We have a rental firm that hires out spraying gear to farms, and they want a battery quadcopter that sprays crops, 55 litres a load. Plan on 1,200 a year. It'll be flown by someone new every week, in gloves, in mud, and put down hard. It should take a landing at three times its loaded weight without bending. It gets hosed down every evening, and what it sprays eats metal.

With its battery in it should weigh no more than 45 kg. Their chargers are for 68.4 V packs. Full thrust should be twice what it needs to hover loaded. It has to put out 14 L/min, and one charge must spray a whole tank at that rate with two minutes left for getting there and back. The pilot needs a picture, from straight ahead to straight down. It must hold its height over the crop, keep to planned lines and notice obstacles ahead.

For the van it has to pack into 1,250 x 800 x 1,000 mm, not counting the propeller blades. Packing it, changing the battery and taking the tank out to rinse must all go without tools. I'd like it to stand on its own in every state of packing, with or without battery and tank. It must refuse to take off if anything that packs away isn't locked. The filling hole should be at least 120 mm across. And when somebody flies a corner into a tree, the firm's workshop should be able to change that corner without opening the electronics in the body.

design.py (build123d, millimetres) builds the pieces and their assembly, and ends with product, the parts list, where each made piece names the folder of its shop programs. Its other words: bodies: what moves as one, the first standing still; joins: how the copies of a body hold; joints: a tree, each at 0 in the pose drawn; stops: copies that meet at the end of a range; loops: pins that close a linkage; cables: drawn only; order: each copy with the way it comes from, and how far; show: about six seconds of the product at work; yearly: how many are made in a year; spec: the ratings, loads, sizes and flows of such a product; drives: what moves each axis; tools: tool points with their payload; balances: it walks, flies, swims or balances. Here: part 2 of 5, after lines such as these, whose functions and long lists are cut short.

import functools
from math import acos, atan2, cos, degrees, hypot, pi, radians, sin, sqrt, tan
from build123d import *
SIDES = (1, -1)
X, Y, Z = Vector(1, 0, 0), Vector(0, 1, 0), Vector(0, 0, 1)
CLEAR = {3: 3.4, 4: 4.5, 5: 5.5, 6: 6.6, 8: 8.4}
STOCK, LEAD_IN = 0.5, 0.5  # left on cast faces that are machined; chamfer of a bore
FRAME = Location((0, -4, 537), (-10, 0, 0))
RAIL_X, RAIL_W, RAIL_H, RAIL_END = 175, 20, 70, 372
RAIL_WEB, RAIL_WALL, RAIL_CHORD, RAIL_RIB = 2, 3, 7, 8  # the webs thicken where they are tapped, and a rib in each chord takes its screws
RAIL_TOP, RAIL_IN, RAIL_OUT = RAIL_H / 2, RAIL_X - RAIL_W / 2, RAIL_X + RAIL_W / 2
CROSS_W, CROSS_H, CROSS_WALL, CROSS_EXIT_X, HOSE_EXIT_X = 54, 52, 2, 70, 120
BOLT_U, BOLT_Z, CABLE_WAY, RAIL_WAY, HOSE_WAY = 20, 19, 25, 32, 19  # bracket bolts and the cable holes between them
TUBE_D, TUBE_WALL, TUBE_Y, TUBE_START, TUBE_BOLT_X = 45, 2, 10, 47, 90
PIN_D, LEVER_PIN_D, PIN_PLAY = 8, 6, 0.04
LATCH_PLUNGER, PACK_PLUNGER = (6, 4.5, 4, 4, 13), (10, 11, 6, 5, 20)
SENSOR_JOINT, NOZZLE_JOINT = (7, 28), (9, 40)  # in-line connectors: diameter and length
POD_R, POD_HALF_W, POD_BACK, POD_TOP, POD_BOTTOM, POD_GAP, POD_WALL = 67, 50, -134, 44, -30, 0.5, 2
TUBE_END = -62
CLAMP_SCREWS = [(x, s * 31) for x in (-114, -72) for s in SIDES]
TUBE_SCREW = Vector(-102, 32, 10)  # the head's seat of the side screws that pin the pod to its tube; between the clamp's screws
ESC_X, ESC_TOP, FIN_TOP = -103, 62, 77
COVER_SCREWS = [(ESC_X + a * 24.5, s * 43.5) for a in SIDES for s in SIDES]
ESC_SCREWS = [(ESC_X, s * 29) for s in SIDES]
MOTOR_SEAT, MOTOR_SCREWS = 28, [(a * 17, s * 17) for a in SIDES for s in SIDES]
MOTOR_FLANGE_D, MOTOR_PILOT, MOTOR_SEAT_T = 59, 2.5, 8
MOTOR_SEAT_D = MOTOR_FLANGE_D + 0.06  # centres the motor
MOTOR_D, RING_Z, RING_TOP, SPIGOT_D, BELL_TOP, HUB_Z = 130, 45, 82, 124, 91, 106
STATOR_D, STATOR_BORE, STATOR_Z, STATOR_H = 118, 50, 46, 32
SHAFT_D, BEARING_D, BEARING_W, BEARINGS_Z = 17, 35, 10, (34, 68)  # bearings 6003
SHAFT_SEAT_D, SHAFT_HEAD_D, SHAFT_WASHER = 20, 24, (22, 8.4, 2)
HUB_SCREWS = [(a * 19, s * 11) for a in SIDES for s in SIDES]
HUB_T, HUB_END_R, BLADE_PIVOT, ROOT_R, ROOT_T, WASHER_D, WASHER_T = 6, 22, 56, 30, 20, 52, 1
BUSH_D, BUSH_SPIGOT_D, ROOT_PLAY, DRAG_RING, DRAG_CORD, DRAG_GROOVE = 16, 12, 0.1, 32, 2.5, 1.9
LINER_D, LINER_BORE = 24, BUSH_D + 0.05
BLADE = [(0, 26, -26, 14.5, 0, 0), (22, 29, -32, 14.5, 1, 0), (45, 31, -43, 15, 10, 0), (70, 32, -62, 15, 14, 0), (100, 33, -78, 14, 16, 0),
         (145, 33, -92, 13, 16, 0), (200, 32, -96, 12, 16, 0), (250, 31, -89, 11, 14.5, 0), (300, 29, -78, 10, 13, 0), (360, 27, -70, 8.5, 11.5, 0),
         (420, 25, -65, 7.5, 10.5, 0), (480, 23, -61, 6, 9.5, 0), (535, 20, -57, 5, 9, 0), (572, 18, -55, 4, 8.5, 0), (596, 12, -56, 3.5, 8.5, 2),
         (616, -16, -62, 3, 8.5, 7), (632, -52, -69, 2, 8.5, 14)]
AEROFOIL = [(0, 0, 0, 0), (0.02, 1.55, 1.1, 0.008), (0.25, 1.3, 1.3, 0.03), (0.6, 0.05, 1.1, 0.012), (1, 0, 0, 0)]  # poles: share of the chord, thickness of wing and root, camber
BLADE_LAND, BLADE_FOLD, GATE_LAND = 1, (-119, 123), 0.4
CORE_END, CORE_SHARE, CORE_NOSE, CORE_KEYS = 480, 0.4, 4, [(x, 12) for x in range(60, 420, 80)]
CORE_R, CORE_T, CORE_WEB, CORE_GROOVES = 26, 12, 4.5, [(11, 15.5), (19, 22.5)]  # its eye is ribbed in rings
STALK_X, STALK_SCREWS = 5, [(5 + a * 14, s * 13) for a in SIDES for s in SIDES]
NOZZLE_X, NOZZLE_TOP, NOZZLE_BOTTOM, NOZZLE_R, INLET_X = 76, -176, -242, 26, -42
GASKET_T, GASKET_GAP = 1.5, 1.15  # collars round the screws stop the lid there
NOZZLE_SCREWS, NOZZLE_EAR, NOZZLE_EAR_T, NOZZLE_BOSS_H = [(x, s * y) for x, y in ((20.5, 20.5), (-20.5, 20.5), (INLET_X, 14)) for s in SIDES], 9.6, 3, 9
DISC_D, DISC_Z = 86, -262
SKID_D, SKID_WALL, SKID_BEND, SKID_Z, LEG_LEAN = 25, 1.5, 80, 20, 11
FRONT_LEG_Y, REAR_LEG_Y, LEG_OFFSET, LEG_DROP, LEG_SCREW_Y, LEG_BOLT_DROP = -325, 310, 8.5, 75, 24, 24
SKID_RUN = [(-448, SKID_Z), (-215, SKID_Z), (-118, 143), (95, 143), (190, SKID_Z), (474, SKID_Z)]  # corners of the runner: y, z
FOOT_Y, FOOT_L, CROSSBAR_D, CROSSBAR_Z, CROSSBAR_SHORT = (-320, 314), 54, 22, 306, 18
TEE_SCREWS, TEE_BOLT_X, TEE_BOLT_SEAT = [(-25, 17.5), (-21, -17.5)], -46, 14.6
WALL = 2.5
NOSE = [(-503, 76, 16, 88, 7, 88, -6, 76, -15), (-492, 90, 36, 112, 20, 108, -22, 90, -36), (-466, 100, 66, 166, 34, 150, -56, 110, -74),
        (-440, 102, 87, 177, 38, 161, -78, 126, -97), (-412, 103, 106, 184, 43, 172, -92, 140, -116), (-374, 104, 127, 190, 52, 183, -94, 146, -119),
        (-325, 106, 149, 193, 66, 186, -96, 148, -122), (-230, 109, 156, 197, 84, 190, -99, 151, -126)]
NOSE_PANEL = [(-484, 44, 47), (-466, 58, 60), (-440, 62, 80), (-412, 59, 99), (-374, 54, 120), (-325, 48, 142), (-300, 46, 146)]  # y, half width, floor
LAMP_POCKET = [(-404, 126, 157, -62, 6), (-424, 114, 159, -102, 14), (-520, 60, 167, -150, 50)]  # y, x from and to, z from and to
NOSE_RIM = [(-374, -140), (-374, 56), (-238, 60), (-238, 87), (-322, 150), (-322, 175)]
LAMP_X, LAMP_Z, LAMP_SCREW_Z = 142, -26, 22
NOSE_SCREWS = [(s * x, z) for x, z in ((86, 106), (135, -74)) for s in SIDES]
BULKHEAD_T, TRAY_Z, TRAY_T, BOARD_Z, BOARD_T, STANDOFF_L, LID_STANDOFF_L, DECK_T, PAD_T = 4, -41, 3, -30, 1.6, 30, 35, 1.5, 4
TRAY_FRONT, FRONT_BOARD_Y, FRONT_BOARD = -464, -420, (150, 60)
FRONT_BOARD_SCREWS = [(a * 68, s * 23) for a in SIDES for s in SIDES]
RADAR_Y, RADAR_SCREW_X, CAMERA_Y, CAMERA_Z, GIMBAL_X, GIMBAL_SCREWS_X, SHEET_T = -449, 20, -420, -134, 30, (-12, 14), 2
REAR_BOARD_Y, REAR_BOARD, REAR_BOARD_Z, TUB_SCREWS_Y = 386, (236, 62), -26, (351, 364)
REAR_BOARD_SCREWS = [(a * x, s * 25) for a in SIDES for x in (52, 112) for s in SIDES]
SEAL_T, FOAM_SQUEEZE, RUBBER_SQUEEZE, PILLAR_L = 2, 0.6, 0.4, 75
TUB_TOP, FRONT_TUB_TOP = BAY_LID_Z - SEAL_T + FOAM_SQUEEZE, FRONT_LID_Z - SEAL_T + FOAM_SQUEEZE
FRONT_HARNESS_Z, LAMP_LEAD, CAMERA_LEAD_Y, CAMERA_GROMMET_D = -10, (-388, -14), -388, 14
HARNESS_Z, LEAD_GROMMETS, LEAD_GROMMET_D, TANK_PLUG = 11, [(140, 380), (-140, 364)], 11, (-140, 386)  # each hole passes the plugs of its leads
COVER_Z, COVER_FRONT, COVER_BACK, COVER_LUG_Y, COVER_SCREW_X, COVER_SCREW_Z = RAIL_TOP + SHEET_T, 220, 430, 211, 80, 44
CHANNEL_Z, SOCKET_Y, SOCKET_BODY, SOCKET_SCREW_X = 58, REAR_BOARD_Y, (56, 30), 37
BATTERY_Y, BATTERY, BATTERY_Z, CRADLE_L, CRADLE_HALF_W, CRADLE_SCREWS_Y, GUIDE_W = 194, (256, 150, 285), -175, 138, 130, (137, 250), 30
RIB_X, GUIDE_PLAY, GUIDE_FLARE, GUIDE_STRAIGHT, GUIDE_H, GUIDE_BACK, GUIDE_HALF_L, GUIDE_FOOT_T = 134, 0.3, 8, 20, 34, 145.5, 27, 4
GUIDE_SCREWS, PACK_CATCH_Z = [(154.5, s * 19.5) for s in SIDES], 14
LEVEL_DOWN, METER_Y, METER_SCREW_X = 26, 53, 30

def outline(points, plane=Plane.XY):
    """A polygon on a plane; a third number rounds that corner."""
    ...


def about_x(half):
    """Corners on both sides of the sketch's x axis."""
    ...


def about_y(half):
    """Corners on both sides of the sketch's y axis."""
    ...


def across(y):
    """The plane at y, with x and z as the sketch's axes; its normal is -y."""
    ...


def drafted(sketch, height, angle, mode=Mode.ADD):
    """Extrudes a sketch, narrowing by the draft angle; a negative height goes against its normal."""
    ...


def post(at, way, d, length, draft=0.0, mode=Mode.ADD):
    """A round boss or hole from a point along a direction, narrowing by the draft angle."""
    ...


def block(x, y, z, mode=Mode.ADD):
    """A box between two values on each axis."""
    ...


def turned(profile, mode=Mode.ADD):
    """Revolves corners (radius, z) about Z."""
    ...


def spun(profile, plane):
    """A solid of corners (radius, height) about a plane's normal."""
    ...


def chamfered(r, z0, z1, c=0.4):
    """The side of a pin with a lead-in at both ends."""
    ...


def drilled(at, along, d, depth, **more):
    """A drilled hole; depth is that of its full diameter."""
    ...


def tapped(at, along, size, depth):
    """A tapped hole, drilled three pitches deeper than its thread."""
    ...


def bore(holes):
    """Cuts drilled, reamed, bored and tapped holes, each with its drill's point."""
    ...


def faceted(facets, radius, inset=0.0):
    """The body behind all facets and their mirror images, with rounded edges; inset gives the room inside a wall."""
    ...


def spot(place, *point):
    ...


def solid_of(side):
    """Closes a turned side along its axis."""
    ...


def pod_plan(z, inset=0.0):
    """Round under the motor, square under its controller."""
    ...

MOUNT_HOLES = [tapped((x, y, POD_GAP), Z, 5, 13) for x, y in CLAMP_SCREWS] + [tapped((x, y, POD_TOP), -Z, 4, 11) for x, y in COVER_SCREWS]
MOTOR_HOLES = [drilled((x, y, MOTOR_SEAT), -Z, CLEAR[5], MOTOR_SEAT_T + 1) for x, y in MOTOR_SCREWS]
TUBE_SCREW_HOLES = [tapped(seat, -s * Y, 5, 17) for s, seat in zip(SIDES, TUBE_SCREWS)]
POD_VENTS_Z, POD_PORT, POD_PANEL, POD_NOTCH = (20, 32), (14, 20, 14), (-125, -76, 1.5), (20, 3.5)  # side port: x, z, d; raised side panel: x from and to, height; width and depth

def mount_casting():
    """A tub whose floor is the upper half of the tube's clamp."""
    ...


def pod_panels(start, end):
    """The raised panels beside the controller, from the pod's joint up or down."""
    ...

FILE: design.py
def pod_side_holes(s):
    """The well and the cored hole of a side screw, and a port that lets air in under the stator."""
    x, z, d = POD_PORT
    with BuildPart() as holes:
        post((TUBE_SCREW.X, s * TUBE_SCREW.Y, TUBE_SCREW.Z), s * Y, 9.6, POD_R + 1 - TUBE_SCREW.Y, -1.5)
        post((TUBE_SCREW.X, s * TUBE_SCREW.Y, TUBE_SCREW.Z), -s * Y, 3.9, 8, 1.5)
        post((x, s * (POD_R + 1), z), -s * Y, d, 10, 2)
    return holes.part


def pod_vent(z):
    with BuildPart() as vent:
        drafted(outline(about_y([(27, z - 3, 2), (27, z + 3, 2)]), Plane.YZ.offset(POD_R + 1)), -17, 2)
    return vent.part


def make_motor_mount():
    with BuildPart() as mount:
        add(mount_casting())
        post((0, 0, MOTOR_SEAT), Z, MOTOR_SEAT_D, MOTOR_PILOT, mode=Mode.SUBTRACT)
        bore(MOUNT_HOLES + MOTOR_HOLES + TUBE_SCREW_HOLES)
    return mount.part


CAP_HOLES = [tapped((x, y, POD_BOTTOM), Z, 4, 11) for x, y in STALK_SCREWS]  # the nozzle's seat; drains on the front pods
HOSE_HOLE_X, POD_RIBS_X = -28, range(-118, -80, 7)
HOSE_HOLE = drilled((HOSE_HOLE_X, 0, POD_BOTTOM), Z, HOSE_WAY, 4)


def bowl(inset):
    """The lower pod tapers to a flat bottom under the motor."""
    with BuildPart() as body:
        drafted(pod_plan(-POD_GAP, inset), POD_BOTTOM + POD_GAP + inset, 1.5)
        for normal, reach in (((0.8, 0, -0.6), 62), ((0, 0.8, -0.6), 54), ((0, -0.8, -0.6), 54)):
            split(bisect_by=Plane(Vector(normal) * (reach - inset), z_dir=normal), keep=Keep.BOTTOM)
    return body.part


@functools.cache
def cap_room():
    with BuildPart() as room:
        add(bowl(POD_WALL))
        split(bisect_by=Plane((TUBE_END, 0, 0), z_dir=(1, 0, 0.04)), keep=Keep.TOP)
        for x, y in STALK_SCREWS:
            post((x, y, POD_BOTTOM), Z, 10, 9, 3, Mode.SUBTRACT)
        post((POD_BACK - 30, 0, 0), X, TUBE_D, TUBE_END - POD_BACK + 33)
        post((HOSE_HOLE_X, 0, POD_BOTTOM + 4), -Z, HOSE_WAY - STOCK, 4, 5)
    return room.part


@functools.cache
def cap_casting():
    with BuildPart() as recess:
        drafted(outline(about_x([(POD_BACK + 3, POD_HALF_W - 3.5, 6), (TUBE_END - 3, POD_HALF_W - 3.5, 5)]), Plane.XY.offset(POD_BOTTOM)), -POD_BOTTOM - 6, 2)
        post((POD_BACK, 0, 0), X, TUBE_D + 7, TUBE_END - POD_BACK, mode=Mode.SUBTRACT)
        for x, y in CLAMP_SCREWS:
            post((x, y, POD_BOTTOM), Z, 12.5, -POD_BOTTOM - 6, 2)
    with BuildPart() as cap:
        add(bowl(0))
        add(pod_panels(-POD_GAP, -15))
        for x in POD_RIBS_X:
            drafted(outline(about_x([(x - 2, POD_HALF_W + 1), (x + 2, POD_HALF_W + 1)]), Plane.XY.offset(-POD_GAP)), -22, 1.5)
        add(cap_room(), mode=Mode.SUBTRACT)
        add(recess.part, mode=Mode.SUBTRACT)
        for x, y in CLAMP_SCREWS:
            post((x, y, -7), Z, 6.2, 7, 3, Mode.SUBTRACT)
    return cap.part


def make_pod_cap():
    with BuildPart() as cap:
        add(cap_casting())
        bore([*CAP_HOLES, HOSE_HOLE])
    return cap.part


COVER_TOP, COVER_HALF_L = ESC_TOP + 3, 30


@functools.cache
def esc_room():
    with BuildPart() as room:
        drafted(outline(about_x([(ESC_X - 26.5, 45.5, 5), (ESC_X + 27, 45.5, 5)]), Plane.XY.offset(POD_TOP)), ESC_TOP - POD_TOP, 3)
        for x, y in COVER_SCREWS:
            post((x, y, ESC_TOP), -Z, 11.5, ESC_TOP - POD_TOP, 2.5, Mode.SUBTRACT)
            post((x, y, POD_TOP), Z, 5.4, COVER_TOP - POD_TOP, 1.2)
        for x, y in ESC_SCREWS:
            post((x, y, ESC_TOP), Z, 4.9, COVER_TOP - ESC_TOP, 3)
    return room.part


def make_controller_cover():
    with BuildPart() as cover:
        drafted(outline(about_x([(ESC_X + a * COVER_HALF_L, 49, 8) for a in SIDES]), Plane.XY.offset(POD_TOP)), COVER_TOP - POD_TOP, 2)
        for k in range(-3, 4):
            fin = about_x([(ESC_X - 27, 1.6, 1.2), (ESC_X + 27, 1.6, 1.2)])
            drafted(outline([(p[0], p[1] + 7 * k, p[2]) for p in fin], Plane.XY.offset(COVER_TOP)), FIN_TOP - COVER_TOP, 3)
        for s in SIDES:
            drafted(outline([(ESC_X + a * 15, s * y, 3) for a, y in ((-1, 35), (1, 35), (1, 46), (-1, 46))], Plane.XY.offset(COVER_TOP)), 3, 20)
        add(esc_room(), mode=Mode.SUBTRACT)
    return cover.part


# Stator carrier and shaft
CARRIER_TOP, FLANGE_TOP = BEARINGS_Z[1] + BEARING_W, MOTOR_SEAT + 9
CARRIER = [(MOTOR_FLANGE_D / 2 - LEAD_IN, MOTOR_SEAT), (MOTOR_FLANGE_D / 2, MOTOR_SEAT + LEAD_IN), (MOTOR_FLANGE_D / 2, FLANGE_TOP),
           (20.5, FLANGE_TOP), (20.5, STATOR_Z - 3), (27, STATOR_Z - 3), (27, STATOR_Z),
           (STATOR_BORE / 2 - 0.02, STATOR_Z), (STATOR_BORE / 2 - 0.02, CARRIER_TOP - 0.6), (STATOR_BORE / 2 - 0.6, CARRIER_TOP)]
SEAT_R = (BEARING_D - 0.02) / 2  # N7
CARRIER_BORE = [(SEAT_R + LEAD_IN, CARRIER_TOP), (SEAT_R, CARRIER_TOP - LEAD_IN), (SEAT_R, BEARINGS_Z[1]), (15.5, BEARINGS_Z[1]),
                (15.5, BEARINGS_Z[0] + BEARING_W), (SEAT_R, BEARINGS_Z[0] + BEARING_W), (SEAT_R, MOTOR_SEAT + LEAD_IN), (SEAT_R + LEAD_IN, MOTOR_SEAT)]
CARRIER_HOLES = [tapped((x, y, MOTOR_SEAT), Z, 5, 10.6) for x, y in MOTOR_SCREWS]
CARRIER_RELIEF = (19.5, STATOR_Z + 1, BEARINGS_Z[1] - 3)  # radius, from and to
JOURNAL_R, PRESS_R = (SHAFT_D + 0.01) / 2, (SHAFT_SEAT_D + 0.06) / 2  # k5 in the bearings; tight in the bell
SHAFT_END = BEARINGS_Z[0] + 0.5  # short of the lower bearing's face, so the screw clamps both inner rings
SHAFT = [(JOURNAL_R - LEAD_IN, SHAFT_END), (JOURNAL_R, SHAFT_END + LEAD_IN), (JOURNAL_R, CARRIER_TOP), (PRESS_R - 0.3, CARRIER_TOP), (PRESS_R, CARRIER_TOP + 1), (PRESS_R, HUB_Z),
         (SHAFT_HEAD_D / 2 - 0.03, HUB_Z), (SHAFT_HEAD_D / 2 - 0.03, HUB_Z + 3.5), (SHAFT_HEAD_D / 2 - 0.5, HUB_Z + 4)]  # the head takes the thrust and centres the propeller
SHAFT_HOLE = {**tapped((0, 0, SHAFT_END), Z, 8, 17), "depth": 64}  # drilled on, to lighten it


def make_stator_carrier():
    with BuildPart() as carrier:
        turned(CARRIER + CARRIER_BORE)
        r, low, high = CARRIER_RELIEF
        post((0, 0, low), Z, 2 * r, high - low, mode=Mode.SUBTRACT)
        bore(CARRIER_HOLES)
    return carrier.part


def make_motor_shaft():
    with BuildPart() as shaft:
        turned(solid_of(SHAFT))
        bore([SHAFT_HOLE])
    return shaft.part


SPACER_L = BEARINGS_Z[1] - BEARINGS_Z[0] - BEARING_W
SPACER, SPACER_BORE = chamfered(10.5, 0, SPACER_L, 0.3), SHAFT_D + 0.5


def make_bearing_spacer():
    """Clamped between the inner rings"""
    with BuildPart() as spacer:
        turned([(SPACER_BORE / 2, 0), *SPACER, (SPACER_BORE / 2, SPACER_L)])
    return spacer.part


BELL_HOLES = [tapped((x, y, HUB_Z), -Z, 5, 14) for x, y in HUB_SCREWS]
BELL_FOOT, BELL_NOTCH = RING_TOP - 3, (22, 7)  # width and depth of the notches round its rim
BELL_RIM = [(SPIGOT_D / 2 - 0.4, BELL_FOOT), (SPIGOT_D / 2 - 0.03, BELL_FOOT + 0.4), (SPIGOT_D / 2 - 0.03, RING_TOP), (MOTOR_D / 2 - 0.02, RING_TOP)]
BELL_BORE = [(SHAFT_SEAT_D / 2 + 0.4, HUB_Z), (SHAFT_SEAT_D / 2, HUB_Z - 0.4), (SHAFT_SEAT_D / 2, BELL_FOOT)]
BELL_ROOM = [(14, BELL_FOOT), (14.5, BELL_TOP - 3.5, 1.5), (57, BELL_TOP - 3.5, 3), (59.5, BELL_FOOT)]


@functools.cache
def bell_casting(stock):
    """The rotor's lid, whose vanes draw air up through the stator and out of its slots; stock stands on its spigot, in its bore and on the propeller's seat."""
    r, spigot, seat = MOTOR_D / 2, SPIGOT_D / 2, SHAFT_SEAT_D / 2
    rim = [(spigot + stock, BELL_FOOT), (spigot + 1.5 * stock, RING_TOP - stock), (r, RING_TOP - stock)] if stock else BELL_RIM
    hole = [(seat - 0.4 * stock, HUB_Z + stock), (seat - 1.8 * stock, RING_TOP - stock), (seat - 1.6 * stock, BELL_FOOT)] if stock else BELL_BORE
    with BuildPart() as bell:
        turned([*BELL_ROOM, *rim, (r - 0.2, 86), (r - 6, BELL_TOP, 3), (15.5, BELL_TOP, 1.5), (15, HUB_Z + stock), *hole])
        for x, y in HUB_SCREWS:
            post((x, y, BELL_TOP - 1), Z, 11, HUB_Z + stock - BELL_TOP + 1, 2)
            post((x, y, HUB_Z + stock), -Z, 3.8, 13, 1.5, Mode.SUBTRACT)
        with BuildSketch(Plane.XY.offset(BELL_TOP), mode=Mode.PRIVATE) as slots:
            for angle in range(0, 360, 60):
                SlotArc(Edge.make_circle(50, start_angle=angle + 12, end_angle=angle + 48), 7)
        drafted(slots.sketch, -4, 5, Mode.SUBTRACT)
        with BuildSketch(Plane.XY.offset(BELL_TOP), mode=Mode.PRIVATE) as notches:
            with PolarLocations(r, 12, 15):
                Rectangle(8, BELL_NOTCH[0])
        drafted(notches.sketch, -BELL_NOTCH[1], 3, Mode.SUBTRACT)
        with BuildSketch(Plane.XY.offset(BELL_TOP - 3), mode=Mode.PRIVATE) as vanes:
            with PolarLocations(37, 6):
                Rectangle(36, 2.6)
        drafted(vanes.sketch, -4.5, 4)
    return bell.part


def make_rotor_bell():
    with BuildPart() as bell:
        add(bell_casting(0))
        bore(BELL_HOLES)
    return bell.part


HUB_PIVOTS = [drilled((s * BLADE_PIVOT, 0, HUB_T), -Z, BUSH_SPIGOT_D - 0.2, HUB_T + 2, ream=BUSH_SPIGOT_D) for s in SIDES]


def hub_plan(top):
    with BuildSketch() as plan:
        Rectangle(2 * BLADE_PIVOT, 34)
        with Locations((BLADE_PIVOT, 0), (-BLADE_PIVOT, 0)):
            Circle(HUB_END_R)
        with BuildSketch(mode=Mode.PRIVATE) as waist:
            with Locations((0, -66)):
                Circle(90)
            with Locations((0, 66)):
                Circle(90, mode=Mode.INTERSECT)
        add(waist.sketch)
        fillet(plan.vertices().filter_by(lambda v: 15 < abs(v.X) < 60), 8)
        if top:
            for s in SIDES:
                SlotArc(Edge.make_three_point_arc((-27, s * 9), (0, s * 13), (27, s * 9)), 9.4, mode=Mode.SUBTRACT)
        else:
            Circle(SHAFT_HEAD_D / 2 + 0.1, mode=Mode.SUBTRACT)
            with Locations(*HUB_SCREWS):
                Circle(CLEAR[5] / 2, mode=Mode.SUBTRACT)
    return plan.sketch


def make_hub_plate(top=False):
    with BuildPart() as plate:
        extrude(hub_plan(top), HUB_T)
        bore(HUB_PIVOTS)
    return plate.part


def make_hub_top_plate():
    return make_hub_plate(top=True)


ROOT_STACK, BUSH_SPIGOT_L, SPIGOT_R = ROOT_T + 2 * WASHER_T + ROOT_PLAY, HUB_T - 0.1, (BUSH_SPIGOT_D - PIN_PLAY) / 2
BUSH_END = [(SPIGOT_R - 0.4, -BUSH_SPIGOT_L), (SPIGOT_R, 0.4 - BUSH_SPIGOT_L), (SPIGOT_R, 0), (BUSH_D / 2 - 0.35, 0), (BUSH_D / 2 - 0.05, 0.3)]
BUSH = [*BUSH_END, *[(r, ROOT_STACK - z) for r, z in BUSH_END[::-1]]]


def make_blade_bush():
    """The blade's journal. Its spigots carry the 12 kN pull into both plates, which the bolt draws tight on its shoulders, and back the washers"""
    with BuildPart() as bush:
        turned([(CLEAR[8] / 2, BUSH[0][1]), *BUSH, (CLEAR[8] / 2, BUSH[-1][1])])
    return bush.part


def aerofoil(station, side):
    """One face of a section, from the leading to the trailing edge: 1 the upper, -1 the lower, 0 the mean line. It is oval at the root."""
    x, lead, trail, thick, pitch, droop = station
    wing, poles = min(x / 70, 1), []
    for share, winged, oval, camber in AEROFOIL:
        y = lead - share * (lead - trail)
        half = (BLADE_LAND + (thick - BLADE_LAND) * (wing * winged + (1 - wing) * oval)) / 2
        poles.append((x, y, y * tan(radians(pitch)) - droop + wing * camber * (lead - trail) + side * half))
    return Edge.make_bezier(*poles)


def wing_section(upper, lower):
    return Face(Wire([upper, Edge.make_line(upper @ 1, lower @ 1), lower, Edge.make_line(lower @ 0, upper @ 0)]))


def blade_eye(r):
    """A disc round the pivot, with a flat for the gate."""
    with BuildSketch() as eye:
        Circle(r)
        split(bisect_by=Plane.YZ.offset(GATE_LAND - r), keep=Keep.TOP)
    return eye.sketch


LINER = chamfered(LINER_D / 2, -ROOT_T / 2, ROOT_T / 2, 0.3)


def make_blade_liner():
    """Knurled and moulded into the eye, it spreads the bush's pressure over the nylon; hard anodised to run on it"""
    with BuildPart() as liner:
        turned([(LINER_BORE / 2, -ROOT_T / 2), *LINER, (LINER_BORE / 2, ROOT_T / 2)])
    return liner.part


def core_lines(side):
    """The core's sections, cut from a thinner aerofoil; behind them the blade is under 6 thick."""
    return [aerofoil((x, lead, trail, CORE_SHARE * thick, pitch, droop), side).trim(CORE_NOSE / (lead - trail), min(thick / 19, max(0.64, 0.84 - x / 350)))
            for x, lead, trail, thick, pitch, droop in BLADE if x <= CORE_END]


@functools.cache
def make_blade_core_ccw():
    """The middle of the blade's thick part, moulded first so that neither shot is thick enough for voids"""
    with BuildPart() as core:
        loft([wing_section(*faces) for faces in zip(core_lines(1), core_lines(-1))])
        for s in SIDES:
            drafted(blade_eye(CORE_R), s * CORE_T / 2, 1)
            for inner, outer in CORE_GROOVES:
                turned([(inner, s * CORE_WEB / 2), (outer, s * CORE_WEB / 2), (outer + 0.1, s * CORE_T / 2), (inner - 0.1, s * CORE_T / 2)], Mode.SUBTRACT)
        for x, y in CORE_KEYS:  # the second shot joins through them
            post((x, y, -ROOT_T), Z, 4, 2 * ROOT_T, mode=Mode.SUBTRACT)
        post((0, 0, -ROOT_T), Z, LINER_D, 2 * ROOT_T, mode=Mode.SUBTRACT)
    return core.part


@functools.cache
def blade_body():
    """At full speed its 12 kN stress the eye to 50 MPa, and to 70 at the bore's sides should the liner come loose."""
    with BuildPart() as blade:
        loft([wing_section(*(aerofoil(station, s) for s in SIDES)) for station in BLADE])
        for s in SIDES:
            drafted(blade_eye(ROOT_R), s * ROOT_T / 2, 1)
        inner, floor = DRAG_RING / 2, ROOT_T / 2 - DRAG_GROOVE
        turned([(inner - 0.1, ROOT_T / 2), (inner, floor), (inner + 3.3, floor), (inner + 3.4, ROOT_T / 2)], Mode.SUBTRACT)  # for the O-ring that sets its drag
        post((0, 0, -ROOT_T), Z, LINER_BORE, 2 * ROOT_T, mode=Mode.SUBTRACT)
    return blade.part


@functools.cache
def make_blade_ccw():
    """Moulded round its warm core, to which it fuses."""
    with BuildPart() as blade:
        add(blade_body())
        add(make_blade_liner(), mode=Mode.SUBTRACT)
        add(make_blade_core_ccw(), mode=Mode.SUBTRACT)
    return blade.part


def other_hand(shape):
    with BuildPart() as mirrored:
        add(shape)
        mirror(about=Plane.XZ, mode=Mode.REPLACE)
    return mirrored.part


def make_blade_core_cw():
    return other_hand(make_blade_core_ccw())


def make_blade_cw():
    return other_hand(make_blade_ccw())


# ---------------------------------------------------------------- nozzle

LID_Z, LID_T, LID_FALL = NOZZLE_TOP + GASKET_GAP, 4, 0.01
LEAD_HOLE, LEAD_HOLE_D, INLET_D, BARB_L, HOSE_D = (0, 8.5), NOZZLE_JOINT[0] + 0.6, 6, 17, 10
BARB = [(0, -1), (5.5, -1), (5.5, 1), (4.2, 2), (4.2, 11), (4.7, 11.1), (3.8, BARB_L), (0, BARB_L)]  # for 10 x 8 hose


def nozzle_plan(z):
    """The housing with its six ears and the lobe that takes the hose."""
    with BuildSketch(Plane.XY.offset(z)) as plan:
        Circle(NOZZLE_R)
        with Locations((INLET_X / 2, 0)):
            SlotCenterToCenter(-INLET_X, 20)
        for angle in (45, 135):
            SlotCenterToCenter(2 * hypot(*NOZZLE_SCREWS[0]), NOZZLE_EAR, angle)
        with Locations((INLET_X, 0)):
            SlotCenterToCenter(2 * NOZZLE_SCREWS[-2][1], NOZZLE_EAR, 90)
        fillet(plan.vertices().filter_by(lambda v: abs(hypot(v.X, v.Y) - NOZZLE_R) < 0.01 and abs(v.Y) > 1 or v.X < -30 and 8 < abs(v.Y) < 11), 2)
    return plan.sketch


def stalk_holes():
    """The holes of the flange and those of the lid."""
    with BuildPart() as flange:
        for x, y in STALK_SCREWS:
            post((x, y, POD_BOTTOM), -Z, CLEAR[4] + 0.1, 4, 0.6)
    with BuildPart() as lid:
        for x, y in NOZZLE_SCREWS:
            post((NOZZLE_X + x, y, LID_Z), Z, CLEAR[3], LID_T, 0.6)
        post((NOZZLE_X + LEAD_HOLE[0], LEAD_HOLE[1], LID_Z), Z, LEAD_HOLE_D, LID_T + 2, 0.6)
        post((NOZZLE_X + INLET_X, 0, LID_Z), Z, INLET_D + 0.2, LID_T + BARB_L, 0.6)
    return flange.part, lid.part


def under_lid():
    """All below the lid's top, which falls to both sides by its draft."""
    with BuildPart() as below:
        extrude(outline([(-60, DISC_Z), (60, DISC_Z), (60, LID_Z + LID_T - 60 * LID_FALL), (0, LID_Z + LID_T), (-60, LID_Z + LID_T - 60 * LID_FALL)], Plane.YZ), 150, both=True)
    return below.part


def make_nozzle_stalk():
    """An I-section strut; its foot is the nozzle's lid."""
    top, foot = POD_BOTTOM - 4, LID_Z + LID_T
    strut = [(-5, top + 1), (15, top + 1), (16, -64, 20), (92, foot + 10, 12), (92, foot - 1), (60, foot - 1), (56, foot + 20, 15), (-4, -72, 25)]
    web = [(-1, top - 1, 2), (11, top - 1, 2), (12, -65, 20), (88, foot + 9, 6), (88, foot + 1, 2), (64, foot + 1, 2), (60, foot + 22, 15), (0, -71, 22)]
    with BuildPart() as lid:
        drafted(Pos(NOZZLE_X, 0) * nozzle_plan(foot), LID_Z - foot, 1)
        add(under_lid(), mode=Mode.INTERSECT)
    with BuildPart() as stalk:
        for s in SIDES:
            drafted(outline(strut, Plane.XZ), s * 8, 1)
            drafted(outline([(STALK_X - 19, top), (STALK_X + 19, top), (STALK_X + 19, POD_BOTTOM + 1), (STALK_X - 19, POD_BOTTOM + 1)], Plane.XZ), s * 18, 0.6)
        split(bisect_by=Plane.XY.offset(POD_BOTTOM), keep=Keep.BOTTOM)
        add(lid.part)
        add(spun(BARB, Plane((NOZZLE_X + INLET_X, 0, foot), x_dir=Y, z_dir=Z)))
        for s in SIDES:
            drafted(outline(web, across(s * 8)), s * 6.2, 1, Mode.SUBTRACT)
        add(stalk_holes(), mode=Mode.SUBTRACT)
    return stalk.part


NOZZLE_FLOOR, NOZZLE_MOTOR_D, NOZZLE_MOTOR_L, NOZZLE_MOTOR_SCREW_X, NOZZLE_OUTLET_R = NOZZLE_BOTTOM + 3, 28, 42, 9.5, 19.9
JACKET_FLOOR, LINING_D, LINING_WALL, O_RING_CORD, O_RING_GROOVE = NOZZLE_FLOOR + 7, 30, 0.8, 1.5, 1.15
NOZZLE_SKIRT = [(17.3, NOZZLE_BOTTOM), (22.7, NOZZLE_BOTTOM), (22.5, JACKET_FLOOR - 3), (17.5, JACKET_FLOOR - 3)]  # the jets fall through this gap onto the disc
NOZZLE_OUTLETS = [tuple(Vector(0, NOZZLE_OUTLET_R).rotate(Axis.Z, angle))[:2] for angle in range(0, 360, 60)]
LINING = chamfered(LINING_D / 2, NOZZLE_FLOOR, NOZZLE_TOP, 0.2)


def make_nozzle_sleeve():
    """Keeps the motor dry and hands its heat to the spray, through thermal paste"""
    with BuildPart() as sleeve:
        turned([(LINING_D / 2 - LINING_WALL, NOZZLE_FLOOR), *LINING, (LINING_D / 2 - LINING_WALL, NOZZLE_TOP)])
    return sleeve.part

@functools.cache
def nozzle_room():
    """The cooling jacket with its inlet and the jets in its floor, the seats of the sleeve and its O-ring, and the screws' holes"""
    with BuildPart() as room:
        post((0, 0, NOZZLE_TOP), -Z, 2 * NOZZLE_R - 4.4, NOZZLE_TOP - JACKET_FLOOR, 1)
        drafted(outline(about_x([(INLET_X - 6.5, 6.5, 6), (-18, 6.5)]), Plane.XY.offset(NOZZLE_TOP)), -19.5, 1.5)
        post((0, 0, JACKET_FLOOR), -Z, LINING_D + 2 * O_RING_GROOVE, 2.4, 0.5)
        post((0, 0, JACKET_FLOOR), -Z, LINING_D + 0.3, JACKET_FLOOR - NOZZLE_FLOOR, 0.5)
        for x, d in [(0, 10), *((s * NOZZLE_MOTOR_SCREW_X, 3.6) for s in SIDES)]:
            post((x, 0, NOZZLE_FLOOR), -Z, d, 3, 2)
        for x, y in NOZZLE_OUTLETS:
            post((x, y, JACKET_FLOOR), -Z, 3.3, 3, 2)
        for x, y in NOZZLE_SCREWS:
            post((x, y, LID_Z), -Z, 2.4, GASKET_GAP + NOZZLE_BOSS_H, 0.5)
    return room.part


def make_nozzle_housing():
    with BuildPart() as housing:
        post((0, 0, NOZZLE_TOP), -Z, 2 * NOZZLE_R, NOZZLE_TOP - NOZZLE_BOTTOM, 1)
        drafted(outline(about_x([(INLET_X - 9, 9, 8.5), (-18, 9)]), Plane.XY.offset(NOZZLE_TOP)), -22, 1.5)
        drafted(nozzle_plan(NOZZLE_TOP), -NOZZLE_EAR_T, 2)
        drafted(outline(about_x([(20, 5), (NOZZLE_R + 0.2, 5)]), Plane.XY.offset(NOZZLE_TOP)), -NOZZLE_EAR_T, 1)  # a flat for the gate
        turned(NOZZLE_SKIRT, Mode.SUBTRACT)
        for x, y in NOZZLE_SCREWS:
            post((x, y, NOZZLE_TOP), Z, 6, GASKET_GAP, 8)
            post((x, y, NOZZLE_TOP), -Z, 7.6, NOZZLE_BOSS_H, 1)
        add(nozzle_room(), mode=Mode.SUBTRACT)
    return housing.part


def gasket_plan():
    with BuildSketch() as plan:
        add(nozzle_plan(0))
        for (x, y), d in [*((p, 6.4) for p in NOZZLE_SCREWS), ((0, 0), LINING_D - 3), ((INLET_X, 0), INLET_D + 3)]:
            with Locations((x, y)):
                Circle(d / 2, mode=Mode.SUBTRACT)
    return plan.sketch


def make_nozzle_gasket():
    with BuildPart() as gasket:
        extrude(gasket_plan(), GASKET_T)
    return gasket.part


DISC_HUB, DISC_RIM, DISC_UNDER, SPINDLE_D, SPINDLE_SEAT, SPINDLE_FLAT = 10, 6.5, 27, 8, 6, 2.2


def d_section(d, flat, z=0.0):
    with BuildSketch(Plane.XY.offset(z)) as section:
        Circle(d / 2)
        split(bisect_by=Plane.YZ.offset(flat), keep=Keep.BOTTOM)
    return section.sketch


def make_spray_disc():
    """A dished disc: the liquid falls into its well, and 24 ribs throw it off. A flat drives it."""
    r = DISC_D / 2
    with BuildPart() as disc:
        turned([(0, DISC_HUB), (6, DISC_HUB), (6.2, 3), (26, 3), (r - 2, DISC_RIM), (r, DISC_RIM), (r - 0.1, 4), (DISC_UNDER, 0), (0, 0)])
        drafted(d_section(SPINDLE_SEAT + 0.3, SPINDLE_FLAT + 0.15), DISC_HUB, 0.5, Mode.SUBTRACT)
        with BuildSketch(Plane.XY.offset(2.5)) as ribs:
            with PolarLocations(r - 9, 24):
                Rectangle(15, 1.8)
        with BuildPart(mode=Mode.PRIVATE) as teeth:
            drafted(ribs.sketch, 9, 1)
            turned([(20, 2), (r, 5.5), (r, 13), (20, 13)], Mode.INTERSECT)
        add(teeth.part)
    return disc.part


# ---------------------------------------------------------------- landing gear

def leg_top(y):
    """Where a leg enters its mount, inboard of the hinge's flange."""
    return RAIL_X - LEG_OFFSET, y, -RAIL_TOP


def skid_corners(s=1):
    """A skid's centre line, from the front mount to the rear one; s is 1 for the left side."""
    ends = [[spot(FRAME, *leg_top(y)), spot(FRAME, *(Vector(leg_top(y)) - Z * LEG_DROP))] for y in (FRONT_LEG_Y, REAR_LEG_Y)]
    feet = [knee.X + tan(radians(LEG_LEAN)) * hypot(knee.Y - y, knee.Z - z) for (_, knee), (y, z) in zip(ends, (SKID_RUN[0], SKID_RUN[-1]))]
    runner = [Vector(feet[k > 2] - (z - SKID_Z) * tan(radians(LEG_LEAN)), y, z) for k, (y, z) in enumerate(SKID_RUN)]
    return [Vector(s * p.X, p.Y, p.Z) for p in (*ends[0], *runner, *ends[1][::-1])]


def skid_holes(s=1):
    return [drilled(spot(FRAME, s * (x + SKID_D / 2), y, z - LEG_BOLT_DROP), -s * X, CLEAR[5], SKID_D + 1) for x, y, z in map(leg_top, (FRONT_LEG_Y, REAR_LEG_Y))]


@functools.cache
def make_skid_left():
    corners = skid_corners()
    with BuildPart() as skid:
        with BuildLine() as path:
            FilletPolyline(*corners, radius=SKID_BEND)
        with BuildSketch(Plane(corners[0], z_dir=corners[1] - corners[0])):
            Circle(SKID_D / 2)
            Circle(SKID_D / 2 - SKID_WALL, mode=Mode.SUBTRACT)
        sweep(path=path.line)
        bore(skid_holes())
    return skid.part


def make_skid_right():
    with BuildPart() as skid:
        add(make_skid_left())
        mirror(about=Plane.YZ, mode=Mode.REPLACE)
    return skid.part


def tee_place(s, front):
    knee, foot = skid_corners()[1:3] if front else skid_corners()[-2:-4:-1]
    up = knee - foot
    point = foot + up * ((CROSSBAR_Z - foot.Z) / up.Z)
    return Plane((s * point.X, point.Y, point.Z), x_dir=s * X, z_dir=(0, up.Y, up.Z)).location


def crossbar_length(front):
    return 2 * round(tee_place(1, front).position.X - CROSSBAR_SHORT)


def crossbar_holes(front):
    return [drilled((0, CROSSBAR_D / 2, s * (tee_place(1, front).position.X + TEE_BOLT_X)), -Y, CLEAR[4], CROSSBAR_D + 1) for s in SIDES]


def make_front_crossbar(front=True):
    with BuildPart() as bar:
        with BuildSketch():
            Circle(CROSSBAR_D / 2)
            Circle(CROSSBAR_D / 2 - SKID_WALL, mode=Mode.SUBTRACT)
        extrude(amount=crossbar_length(front) / 2, both=True)
        bore(crossbar_holes(front))
    return bar.part


def make_rear_crossbar():
    return make_front_crossbar(front=False)


TEE_GAP, TEE_BOSS, TEE_GATE = 0.3, (7, 11), (-60, CROSSBAR_D / 2 + 1.5)
TEE_LEG = Plane((0, 0, 0), x_dir=Y, z_dir=(-sin(radians(LEG_LEAN)), 0, cos(radians(LEG_LEAN))))
TEE_BAR = Plane((0, 0, 0), x_dir=Y, z_dir=-X)


def tee_rooms(side):
    """The seats of leg and crossbar, and the screw holes."""
    with BuildPart() as holes:
        for x, z in TEE_SCREWS:
            post((x, 0, z), side * Y, 4 if side > 0 else 3, TEE_BOSS[side < 0], 0.5)
        post((TEE_BOLT_X, 0, 0), side * Y, CLEAR[4] + 0.3, TEE_BOLT_SEAT, 0.5)
    return [spun([(0, -41), (SKID_D / 2, -40), (SKID_D / 2, 40), (0, 41)], TEE_LEG),
            spun([(0, 0), (CROSSBAR_D / 2 - 1.2, 0), (CROSSBAR_D / 2 - 1.2, CROSSBAR_SHORT - 1.2), (CROSSBAR_D / 2, CROSSBAR_SHORT - 1), (CROSSBAR_D / 2, 70), (0, 71)], TEE_BAR), holes.part]


def make_tee_half(side=1):
    """One of two shells that clamp a crossbar to a leg; two screws pass this one and bite in the other, and a bolt pins the bar."""
    with BuildPart() as tee:
        add(spun([(0, -33), (SKID_D / 2 + 3.2, -30), (SKID_D / 2 + 3.2, 30), (0, 33)], TEE_LEG))
        add(spun([(0, 0), (CROSSBAR_D / 2 + 3.8, 0), (CROSSBAR_D / 2 + 3, 60), (0, 60.4)], TEE_BAR))
        drafted(outline([(-17, 29), (-58, 12), (-58, -12), (-7, -30)], Plane.XZ), -side * 3.6, 3)
        for x, z in TEE_SCREWS:
            post((x, 0, z), side * Y, 9, TEE_BOSS[side < 0], 2)
        post((TEE_BOLT_X, 0, 0), side * Y, 10.5, TEE_BOLT_SEAT, 2)
        split(bisect_by=Plane((0, side * TEE_GAP, 0), z_dir=side * Y), keep=Keep.TOP)
        for room in tee_rooms(side):
            add(room, mode=Mode.SUBTRACT)
    return tee.part


def make_tee_back():
    return make_tee_half(side=-1)


LEG_SOCKET_D, LEG_SOCKET_L, LEG_FLANGE_T, LEG_MOUNT_SIDE, LEG_PLAY = 33, 46, 5, 18, 0.2
LEG_BOLT_SEAT = LEG_SOCKET_D / 2 + 0.13
LEG_MOUNT_HOLES = [drilled((0, 0, 0), -Z, SKID_D, LEG_SOCKET_L + 2, bore=SKID_D + LEG_PLAY), drilled((LEG_SOCKET_D / 2, 0, -LEG_BOLT_DROP), -X, CLEAR[5], LEG_SOCKET_D + 1)]
LEG_MOUNT_HOLES += [drilled((LEG_OFFSET, s * LEG_SCREW_Y, 0), -Z, CLEAR[5], LEG_FLANGE_T + 1) for s in SIDES]


def leg_core():
    with BuildPart() as core:
        post((0, 0, 0), -Z, SKID_D - 0.8, LEG_SOCKET_L, 1)
    return core.part


@functools.cache
def leg_mount_casting():
    with BuildPart() as mount:
        drafted(outline(about_x([(-19, 12, 5), (-1, 31, 5), (LEG_MOUNT_SIDE, 31, 5)])), -LEG_FLANGE_T, 3)
        post((0, 0, 0), -Z, LEG_SOCKET_D + 1.2, LEG_SOCKET_L, 1.4)
        add(leg_core(), mode=Mode.SUBTRACT)
    return mount.part


def make_leg_mount():
    with BuildPart() as mount:
        add(leg_mount_casting())
        bore(LEG_MOUNT_HOLES)
    return mount.part


FOOT_BORE, FOOT_ROOT = SKID_D - 2, 16.5


def make_foot():
    """A ribbed sleeve, stretched over the runner."""
    ribs = [p for k in range(4) for z in [14 * k - FOOT_L / 2] for p in ((FOOT_ROOT, z), (SKID_Z, z + 2), (SKID_Z, z + 10), (FOOT_ROOT, z + 12))]
    with BuildPart() as foot:
        turned([(FOOT_BORE / 2, -FOOT_L / 2), *ribs, (FOOT_BORE / 2, FOOT_L / 2)])
    return foot.part


# ---------------------------------------------------------------- covers and bays

def inset_polygon(corners, by):
    """Moves each side of an anticlockwise polygon inward."""
    out = []
    for a, b, c in zip([corners[-1], *corners], corners, [*corners[1:], corners[0]]):
        n, m = ((Vector(q) - Vector(p)).normalized().rotate(Axis.Z, 90) for p, q in ((a, b), (b, c)))
        out.append(tuple(Vector(b) + (n + m) * (by / (1 + n.dot(m))))[:2])
    return out


@functools.cache
def nose_body(wall=0.0):
    """The nose before its rim is trimmed; with a wall, the room inside it."""
    sections = []
    for k, (y, *row) in enumerate(NOSE):
        corners = about_y(list(zip(row[::2], row[1::2]))[::-1])
        back = wall * (1 if k < 3 else 0.4)
        sections.append(outline([(*p, 9 - wall) for p in inset_polygon(corners, wall * (0.45 if k < 2 else 0.9))], across(y + back)))
    with BuildPart() as nose:
        loft(sections, ruled=True)
        loft([outline(about_y([(half, z - 1.1 * wall), (half + 24, z + 14 - 1.1 * wall), (half + 24, z + 40)]), across(y + 0.3 * wall)) for y, half, z in NOSE_PANEL], ruled=True, mode=Mode.SUBTRACT)
        for s in SIDES:
            pocket = [[(s * x, z, 5 + wall) for x, z in ((x0 - wall, z0 - wall), (x1 + wall, z0 - wall), (x1 + wall, z1 + wall), (x0 - wall, z1 + wall))] for _, x0, x1, z0, z1 in LAMP_POCKET]
            loft([outline(corners, across(row[0] + wall * (1, 0.6, 0.6)[k])) for k, (row, corners) in enumerate(zip(LAMP_POCKET, pocket))], ruled=True, mode=Mode.SUBTRACT)
            with BuildPart(mode=Mode.PRIVATE) as ear:  # houses an RTK antenna
                plan = [(141 + wall, wall - 363, 18 - wall), (180 - wall, wall - 363, 18 - wall), (194 - wall, -232 + wall), (137 + wall, -232 + wall)]
                extrude(outline([(s * p[0], *p[1:]) for p in plan], Plane.XY.offset(58 - wall)), 100)
                split(bisect_by=Plane((0, -345, 140 - wall), z_dir=(0, -0.05, 1)), keep=Keep.BOTTOM)
                fillet(ear.faces().sort_by(Axis.Z)[-1].edges().filter_by(lambda e: e.center().Y < -240), 6 - wall)
            add(ear.part)
    return nose.part


def nose_trim():
    """What lies behind the rim, and the notches for radar and tank."""
    with BuildPart() as trim:
        extrude(outline([*NOSE_RIM, (-200, 175), (-200, -140)], Plane.YZ), 220, both=True)
        drafted(outline(about_y([(43, -150), (41, -53)]), across(-370)), 125, 1.2)
        extrude(outline(about_y([(68, NOSE_RIM[-1][0]), (100, NOSE_RIM[-1][0] + 32)]), Plane.XY.offset(125)), 50)
    return trim.part


def bulkhead_front(z):
    """y of the bulkhead's drafted front face."""
    return -RAIL_END - BULKHEAD_T + abs(z - TRAY_Z) * tan(radians(0.5))


LAMP_HOLES = [(s * LAMP_X, LAMP_Z + dz, d) for s in SIDES for dz, d in ((LAMP_SCREW_Z, CLEAR[3]), (0, 8), (-LAMP_SCREW_Z, CLEAR[3]))]


@functools.cache
def nose_room():
    with BuildPart() as room:
        add(nose_body(WALL))
        for x, z in NOSE_SCREWS:  # bosses
            tip = (x, bulkhead_front(z) - 0.04, z)
            with BuildPart(mode=Mode.PRIVATE) as boss:
                post(tip, -Y, 7.4, 45, -0.6)
                post(tip, -Y, 3, 45, 0.5, Mode.SUBTRACT)
            add(boss.part, mode=Mode.SUBTRACT)
        for x, z, d in LAMP_HOLES:
            post((x, LAMP_POCKET[0][0] + WALL + 0.1, z), -Y, d + 0.1, WALL + 0.1, 1)
    return room.part


def make_nose():
    with BuildPart() as nose:
        add(nose_body())
        add(nose_room(), mode=Mode.SUBTRACT)
        add(nose_trim(), mode=Mode.SUBTRACT)
    return nose.part


RAIL_END_SCREWS = [(s * RAIL_X, e * (RAIL_TOP - RAIL_CHORD / 2)) for s in SIDES for e in SIDES]
BULKHEAD_HOLES = [(x, z, CLEAR[4]) for x, z in RAIL_END_SCREWS] + [(x, z, 4) for x, z in NOSE_SCREWS]
TRAY_HOLES = [(s * RADAR_SCREW_X, RADAR_Y, CLEAR[3]) for s in SIDES] + [(x, CAMERA_Y, CLEAR[3]) for x in GIMBAL_SCREWS_X] + [(0, CAMERA_LEAD_Y, CAMERA_GROMMET_D)]
BULKHEAD_WINDOWS = [about_y([(72, 54, 6), (72, 100, 6)]), about_y([(110, -100, 6), (110, -60, 6)]),
                    *([(s * x, z, 6) for x, z in ((106, -54), (162, -54), (162, 46), (106, 97))] for s in SIDES)]
FRONT_TUB_X, FRONT_TUB_BACK, FRONT_TUB_DRAFT, FRONT_TUB_RIM = 91, -RAIL_END - 3.2, 0.6, 2.8  # the rim: from the outside at the floor to the inside at the top
LAMP_LEAD_HOLES = [drilled((s * (FRONT_TUB_X - (LAMP_LEAD[1] - TRAY_Z) * tan(radians(FRONT_TUB_DRAFT))), *LAMP_LEAD), -s * X, LEAD_GROMMET_D, 4) for s in SIDES]


def front_tub_plan(inset, back, z=0.0):
    corners = about_y([(FRONT_TUB_X - 17 - 0.4 * inset, TRAY_FRONT + inset, 9 - inset), (FRONT_TUB_X - inset, TRAY_FRONT + 17 + 0.4 * inset, 9 - inset), (FRONT_TUB_X - inset, back)])
    return outline(corners, Plane.XY.offset(z))


def bulkhead_holes():
    """Its holes, and the recess that sets the tub's back wall forward, to give the gasket a ledge."""
    with BuildPart() as holes:
        for x, z, d in BULKHEAD_HOLES:
            post((x, -RAIL_END, z), -Y, d + 0.1, BULKHEAD_T, 1)
        for window in BULKHEAD_WINDOWS:
            drafted(outline(window, across(-RAIL_END)), BULKHEAD_T, 1)
        drafted(outline(about_y([(FRONT_TUB_X - 3.5, TRAY_Z + 4, 2), (FRONT_TUB_X - 3.5, FRONT_TUB_TOP - 3, 2)]), across(-RAIL_END)), -RAIL_END - FRONT_TUB_BACK, 3)
        for s in SIDES:
            post((s * CROSS_EXIT_X, FRONT_TUB_BACK, FRONT_HARNESS_Z), -Y, CABLE_WAY + 0.1, 3.5, 1)
    return holes.part


def front_tray_moulding():
    """The bulkhead behind the nose, with the sealed tub of the avionics"""
    floor, back = TRAY_Z + TRAY_T, -RAIL_END
    with BuildPart() as tray:
        extrude(outline(about_y([(138, -112, 5), (176, -88, 5), (181.5, TRAY_Z), (180.5, 49, 5), (111, 113, 5)]), across(back)), BULKHEAD_T)
        extrude(outline([(back, -120), (bulkhead_front(-120), -120), (bulkhead_front(TRAY_Z), TRAY_Z), (bulkhead_front(120), 120), (back, 120)], Plane.YZ), 190, both=True, mode=Mode.INTERSECT)
        drafted(front_tub_plan(0, back - 1, TRAY_Z), FRONT_TUB_TOP - TRAY_Z, FRONT_TUB_DRAFT)
        drafted(front_tub_plan(FRONT_TUB_RIM, FRONT_TUB_BACK - 2.6, FRONT_TUB_TOP), floor - FRONT_TUB_TOP, 0.5, Mode.SUBTRACT)
        for x in (-68, -40, 40, 68):
            drafted(outline([(x - 1, -462), (x + 1, -462), (x + 1, back - 5), (x - 1, back - 5)], Plane.XY.offset(floor)), 5, 1.5)
        for y in (-435, -405):
            drafted(outline([(-89, y - 1), (89, y - 1), (89, y + 1), (-89, y + 1)], Plane.XY.offset(floor)), 4.5, 1.5)
        for x, y in FRONT_BOARD_SCREWS:
            post((x, FRONT_BOARD_Y + y, floor), Z, 8.4, BOARD_Z - floor, 1)
            post((x, FRONT_BOARD_Y + y, BOARD_Z), -Z, 4, 8, mode=Mode.SUBTRACT)
        for x, y, d in TRAY_HOLES:
            post((x, y, floor), -Z, d + 0.1, TRAY_T, 1, Mode.SUBTRACT)
        add(bulkhead_holes(), mode=Mode.SUBTRACT)
    return tray.part


def make_front_tray():
    with BuildPart() as tray:
        add(front_tray_moulding())
        bore(LAMP_LEAD_HOLES)
    return tray.part


def front_lid_plan(gasket=False):
    """The lid and its gasket, which closes round each pillar."""
    with BuildSketch() as plan:
        add(front_tub_plan(0, bulkhead_front(FRONT_TUB_TOP) - (0.05 if gasket else 0.3)))
        with Locations(*[(x, FRONT_BOARD_Y + y) for x, y in FRONT_BOARD_SCREWS]):
            Circle((5.8 if gasket else CLEAR[3]) / 2, mode=Mode.SUBTRACT)
    return plan.sketch


def make_front_lid():
    """Shuts the avionics' tub"""
    with BuildPart() as lid:
        extrude(front_lid_plan(), DECK_T)
    return lid.part


def make_front_gasket():
    with BuildPart() as gasket:
        extrude(front_lid_plan(gasket=True), SEAL_T)
    return gasket.part


TUB_Z = -RAIL_TOP - 4
NUT_FLANGE = 1
TUB_BACK = COVER_BACK - WALL - NUT_FLANGE + (COVER_Z + RAIL_TOP) * tan(radians(1))
HEIGHT_RADAR_SCREW_X = 42


TUB_WALL = [(162.5, 349, 5), (162.5, 401.5, 6), (107.8, TUB_BACK, 6)]  # half of its plan, at the floor


def rear_tray_moulding():
    """The sealed tub of the distribution board"""
    floor = TUB_Z + 4
    with BuildPart() as tray:
        drafted(outline(about_y([(RAIL_OUT, 345, 3), (RAIL_OUT, 374, 3), (163, 380), (163, 402, 6), (108, TUB_BACK + 0.1, 6)]), Plane.XY.offset(TUB_Z)), 4, 1.4)
        drafted(outline(about_y(TUB_WALL), Plane.XY.offset(floor)), TUB_TOP - floor, 1)
        drafted(outline(about_y([(159, 352.5, 3), (159, 399, 3), (107, TUB_BACK - 3.6, 3)]), Plane.XY.offset(TUB_TOP)), floor - TUB_TOP, 0.5, Mode.SUBTRACT)
        for x in (-84, -52, 52, 84):
            drafted(outline([(x - 1.1, 351), (x + 1.1, 351), (x + 1.1, TUB_BACK - 2), (x - 1.1, TUB_BACK - 2)], Plane.XY.offset(floor)), 3, 2)
        for x, y in REAR_BOARD_SCREWS:
            post((x, REAR_BOARD_Y + y, floor), Z, 8.4, REAR_BOARD_Z - floor, 1)
            post((x, REAR_BOARD_Y + y, REAR_BOARD_Z), -Z, 4, 8, mode=Mode.SUBTRACT)
        post((*TANK_PLUG, floor), Z, 17, 3, 2)
        post((*TANK_PLUG, floor + 3), -Z, 8.2, 7, 1, Mode.SUBTRACT)
        for s in SIDES:  # blind bosses: the radar's screws stay outside the tub
            post((s * HEIGHT_RADAR_SCREW_X, REAR_BOARD_Y, floor), Z, 10, 5.5, 1)
            post((s * HEIGHT_RADAR_SCREW_X, REAR_BOARD_Y, TUB_Z), Z, BOSS_INSERT[0] + 1, BOSS_INSERT[1] + 1, mode=Mode.SUBTRACT)
        holes = [(s * RAIL_X, y, CLEAR[4]) for s in SIDES for y in TUB_SCREWS_Y]
        for x, y, d in holes + [(x, y, LEAD_GROMMET_D - 0.1) for x, y in LEAD_GROMMETS]:
            post((x, y, floor), -Z, d + 0.15, 4, 1, Mode.SUBTRACT)
    return tray.part


def bay_lid_plan(gasket=False):
    """The lid and its gasket, which closes round the socket and round each pillar."""
    with BuildSketch() as plan:
        add(outline(about_y(TUB_WALL)))
        offset(amount=-1.4)
        with Locations((0, SOCKET_Y)):
            RectangleRounded(*(size + (0.4 if gasket else 1) for size in SOCKET_BODY), 3, mode=Mode.SUBTRACT)
        with Locations(*[(s * SOCKET_SCREW_X, SOCKET_Y) for s in SIDES]):
            Circle((6.7 if gasket else CLEAR[4]) / 2, mode=Mode.SUBTRACT)
        with Locations(*[(x, REAR_BOARD_Y + y) for x, y in REAR_BOARD_SCREWS]):
            Circle((5.8 if gasket else CLEAR[3]) / 2, mode=Mode.SUBTRACT)
    return plan.sketch


def make_bay_lid():
    """Shuts the power bay and sheds what runs down the cover's channel"""
    with BuildPart() as lid:
        extrude(bay_lid_plan(), SHEET_T)
    return lid.part


def make_bay_gasket():
    with BuildPart() as gasket:
        extrude(bay_lid_plan(gasket=True), SEAL_T)
    return gasket.part


def cover_screw_holes(d, depth):
    slope = radians(1)
    return [drilled((s * COVER_SCREW_X, COVER_BACK - (COVER_SCREW_Z - COVER_Z) * tan(slope), COVER_SCREW_Z), (0, -cos(slope), -sin(slope)), d, depth) for s in SIDES]


TUB_HOLES, COVER_HOLES = cover_screw_holes(6, WALL + 6), cover_screw_holes(CLEAR[4], WALL + 1)
HARNESS_HOLES = [drilled((s * CROSS_EXIT_X, TUB_WALL[0][1] + (HARNESS_Z + RAIL_TOP) * tan(radians(1)), HARNESS_Z), Y, CABLE_WAY, 4.5) for s in SIDES]
TANK_PLUG_HOLE = tapped((*TANK_PLUG, TUB_Z), Z, 10, 10.5)


def make_rear_tray():
    with BuildPart() as tray:
        add(rear_tray_moulding())
        bore([*TUB_HOLES, *HARNESS_HOLES, TANK_PLUG_HOLE])
    return tray.part


REAR_COVER = [((0, 0, 0), (0, 0, -1)), ((0, 150, 0), (0, -1, 0)), ((184, 0, COVER_Z), (1, 0, 0.02)), ((0, COVER_BACK, COVER_Z), (0, cos(radians(1)), sin(radians(1)))),
              ((184, 396, COVER_Z), (0.43, 0.9, 0.02)), ((0, 0, 96), (0, 0, 1)), ((184, 398, 66), (0.17, 0.12, 0.98))]


@functools.cache
def rear_cover_body(wall=0.0):
    """The cover before it is trimmed, with the channel for the battery's plug; with a wall, the room inside it."""
    with BuildPart() as cover:
        add(faceted(REAR_COVER, 7, wall))
        drafted(outline(about_y([(50 + wall, 140), (50 + wall, SOCKET_Y + 31 + wall, 8 + wall)]), Plane.XY.offset(100)), CHANNEL_Z - wall - 100, 4, Mode.SUBTRACT)
    return cover.part


def rear_cover_trim():
    """The open front and the battery's bay."""
    with BuildPart() as trim:
        drafted(outline(about_y([(230, 100), (230, COVER_FRONT + 1.5), (139.5, COVER_FRONT + 1.5), (139.5, 279.5, 8)]), Plane.XY.offset(COVER_Z + 66)), -66, 1)
    return trim.part


@functools.cache
def rear_cover_room():
    with BuildPart() as room:
        add(rear_cover_body(WALL))
        drafted(outline(about_y([(43, SOCKET_Y - 18, 3), (43, SOCKET_Y + 26, 3)]), Plane.XY.offset(CHANNEL_Z - 4)), 4, 2)  # the channel drains through it
    return room.part


def rear_cover_lugs():
    with BuildPart() as lugs:
        for s in SIDES:
            plan = [(167, COVER_LUG_Y - 7, 4), (183.8, COVER_LUG_Y - 7, 4), (183.8, COVER_FRONT + 4), (181.8, COVER_FRONT + 4), (181.8, COVER_FRONT - 1), (167, COVER_FRONT - 1)]
            drafted(outline([(s * p[0], *p[1:]) for p in plan], Plane.XY.offset(COVER_Z)), 4, 1)
            post((s * RAIL_X, COVER_LUG_Y, COVER_Z + 4), -Z, CLEAR[4] + 0.15, 4, 1, Mode.SUBTRACT)
    return lugs.part


def rear_cover_moulding():
    with BuildPart() as cover:
        add(rear_cover_body())
        add(rear_cover_room(), mode=Mode.SUBTRACT)
        split(bisect_by=Plane.XY.offset(COVER_Z), keep=Keep.TOP)
        add(rear_cover_trim(), mode=Mode.SUBTRACT)
        add(rear_cover_lugs())
    return cover.part


def make_rear_cover():
    with BuildPart() as cover:
        add(rear_cover_moulding())
        bore(COVER_HOLES)
    return cover.part


def bent_strip(corners, thickness, radius):
    """The edge-on section of a sheet whose one face runs through the corners; the metal lies to the left."""
    with BuildSketch() as section:
        with BuildLine():
            points = [Vector(p) for p in corners]
            normals = [(b - a).normalized().rotate(Axis.Z, 90) for a, b in zip(points, points[1:])]
            shifts = [normals[0], *(a + b for a, b in zip(normals, normals[1:])), normals[-1]]
            Polyline(*points, *[p + n * thickness for p, n in zip(points, shifts)][::-1], close=True)
        make_face()
        for p, shift, a, b in zip(points[1:], shifts[1:], normals, normals[1:]):
            inner, outer = (p + shift * thickness, p) if a.cross(b).Z > 0 else (p, p + shift * thickness)
            for corner, r in ((inner, radius), (outer, radius + thickness)):
                fillet(section.vertices().sort_by_distance(corner)[0], r)
    return section.sketch


BEND_R, CRADLE_EDGE, GUIDE_BOTTOM, GUIDE_OUT, GUIDE_SLOT, CRADLE_WINDOW = 2.5, 184, -90, 141, GUIDE_W + 1, (180, 90, 15)
CRADLE_HOLES = [(RAIL_X, y - BATTERY_Y, CLEAR[5]) for y in CRADLE_SCREWS_Y] + [(x, y, CLEAR[4]) for x, y in (*GUIDE_SCREWS, (RAIL_X, COVER_LUG_Y - BATTERY_Y))]
WALL_WINDOWS = [(0, -131, 96, 50), *((s * 42, -40, 24, 96) for s in SIDES)]  # y, z, width, height


def make_battery_cradle():
    """Hangs between the rails; the battery's ribs slide in its slots"""
    w, floor = CRADLE_HALF_W + SHEET_T, BATTERY_Z - SHEET_T
    with BuildPart() as cradle:
        section = bent_strip([(-CRADLE_EDGE, RAIL_TOP), (-w, RAIL_TOP), (-w, floor), (w, floor), (w, RAIL_TOP), (CRADLE_EDGE, RAIL_TOP)], SHEET_T, BEND_R)
        extrude(Plane.XZ * section, CRADLE_L / 2, both=True)
        block((-GUIDE_OUT, GUIDE_OUT), (-GUIDE_SLOT / 2, GUIDE_SLOT / 2), (GUIDE_BOTTOM, 50), Mode.SUBTRACT)
        with BuildSketch(Plane.XY.offset(floor)):
            RectangleRounded(*CRADLE_WINDOW)
        extrude(amount=SHEET_T, mode=Mode.SUBTRACT)
        with BuildSketch(Plane.YZ):
            for y, z, *size in WALL_WINDOWS:
                with Locations((y, z)):
                    RectangleRounded(*size, 8)
        extrude(amount=w, both=True, mode=Mode.SUBTRACT)
        for s in SIDES:
            post((s * METER_SCREW_X, METER_Y, floor), Z, CLEAR[4], SHEET_T, mode=Mode.SUBTRACT)
            for x, y, d in CRADLE_HOLES:
                post((s * x, y, RAIL_TOP), Z, d, SHEET_T, mode=Mode.SUBTRACT)
    return cradle.part


def guide_back(z):
    """x of a guide's drafted back."""
    return GUIDE_BACK - z * tan(radians(1))


GUIDE_HOLE = tapped((guide_back(PACK_CATCH_Z), 0, PACK_CATCH_Z), -X, PACK_PLUNGER[0], PACK_PLUNGER[1] + 3.5)


def guide_funnel(wall=0.0):
    """The way of the battery's side and rib."""
    def section(z, play):
        side = BATTERY[0] / 2 + play
        return outline(about_x([(100, 40), (side, 40), (side, GUIDE_W / 2 + play), (RIB_X + play, GUIDE_W / 2 + play)]), Plane.XY.offset(z))

    with BuildPart() as funnel:
        loft([section(z, GUIDE_PLAY + wall + flare) for z, flare in ((0, 0), (GUIDE_STRAIGHT, 0.3), (GUIDE_H, GUIDE_FLARE))], ruled=True)
    return funnel.part


def guide_cores():
    """Its pockets from below, and its screw holes."""
    with BuildPart() as cores:
        for s in SIDES:
            drafted(outline([(CRADLE_HALF_W, s * 7.5), (GUIDE_BACK - 3, s * 7.5), (GUIDE_BACK - 3, s * (GUIDE_HALF_L - 3)), (CRADLE_HALF_W, s * (GUIDE_HALF_L - 3))]), GUIDE_STRAIGHT + 5.5, 0.8)
        drafted(outline(about_x([(CRADLE_HALF_W, 9), (GUIDE_BACK - 3, 9)])), PACK_CATCH_Z - 7.5, 0.8)
        add(guide_funnel(3), mode=Mode.SUBTRACT)
        for x, y in GUIDE_SCREWS:
            post((x, y, 0), Z, CLEAR[4] + 0.15, GUIDE_FOOT_T, 1)
    return cores.part
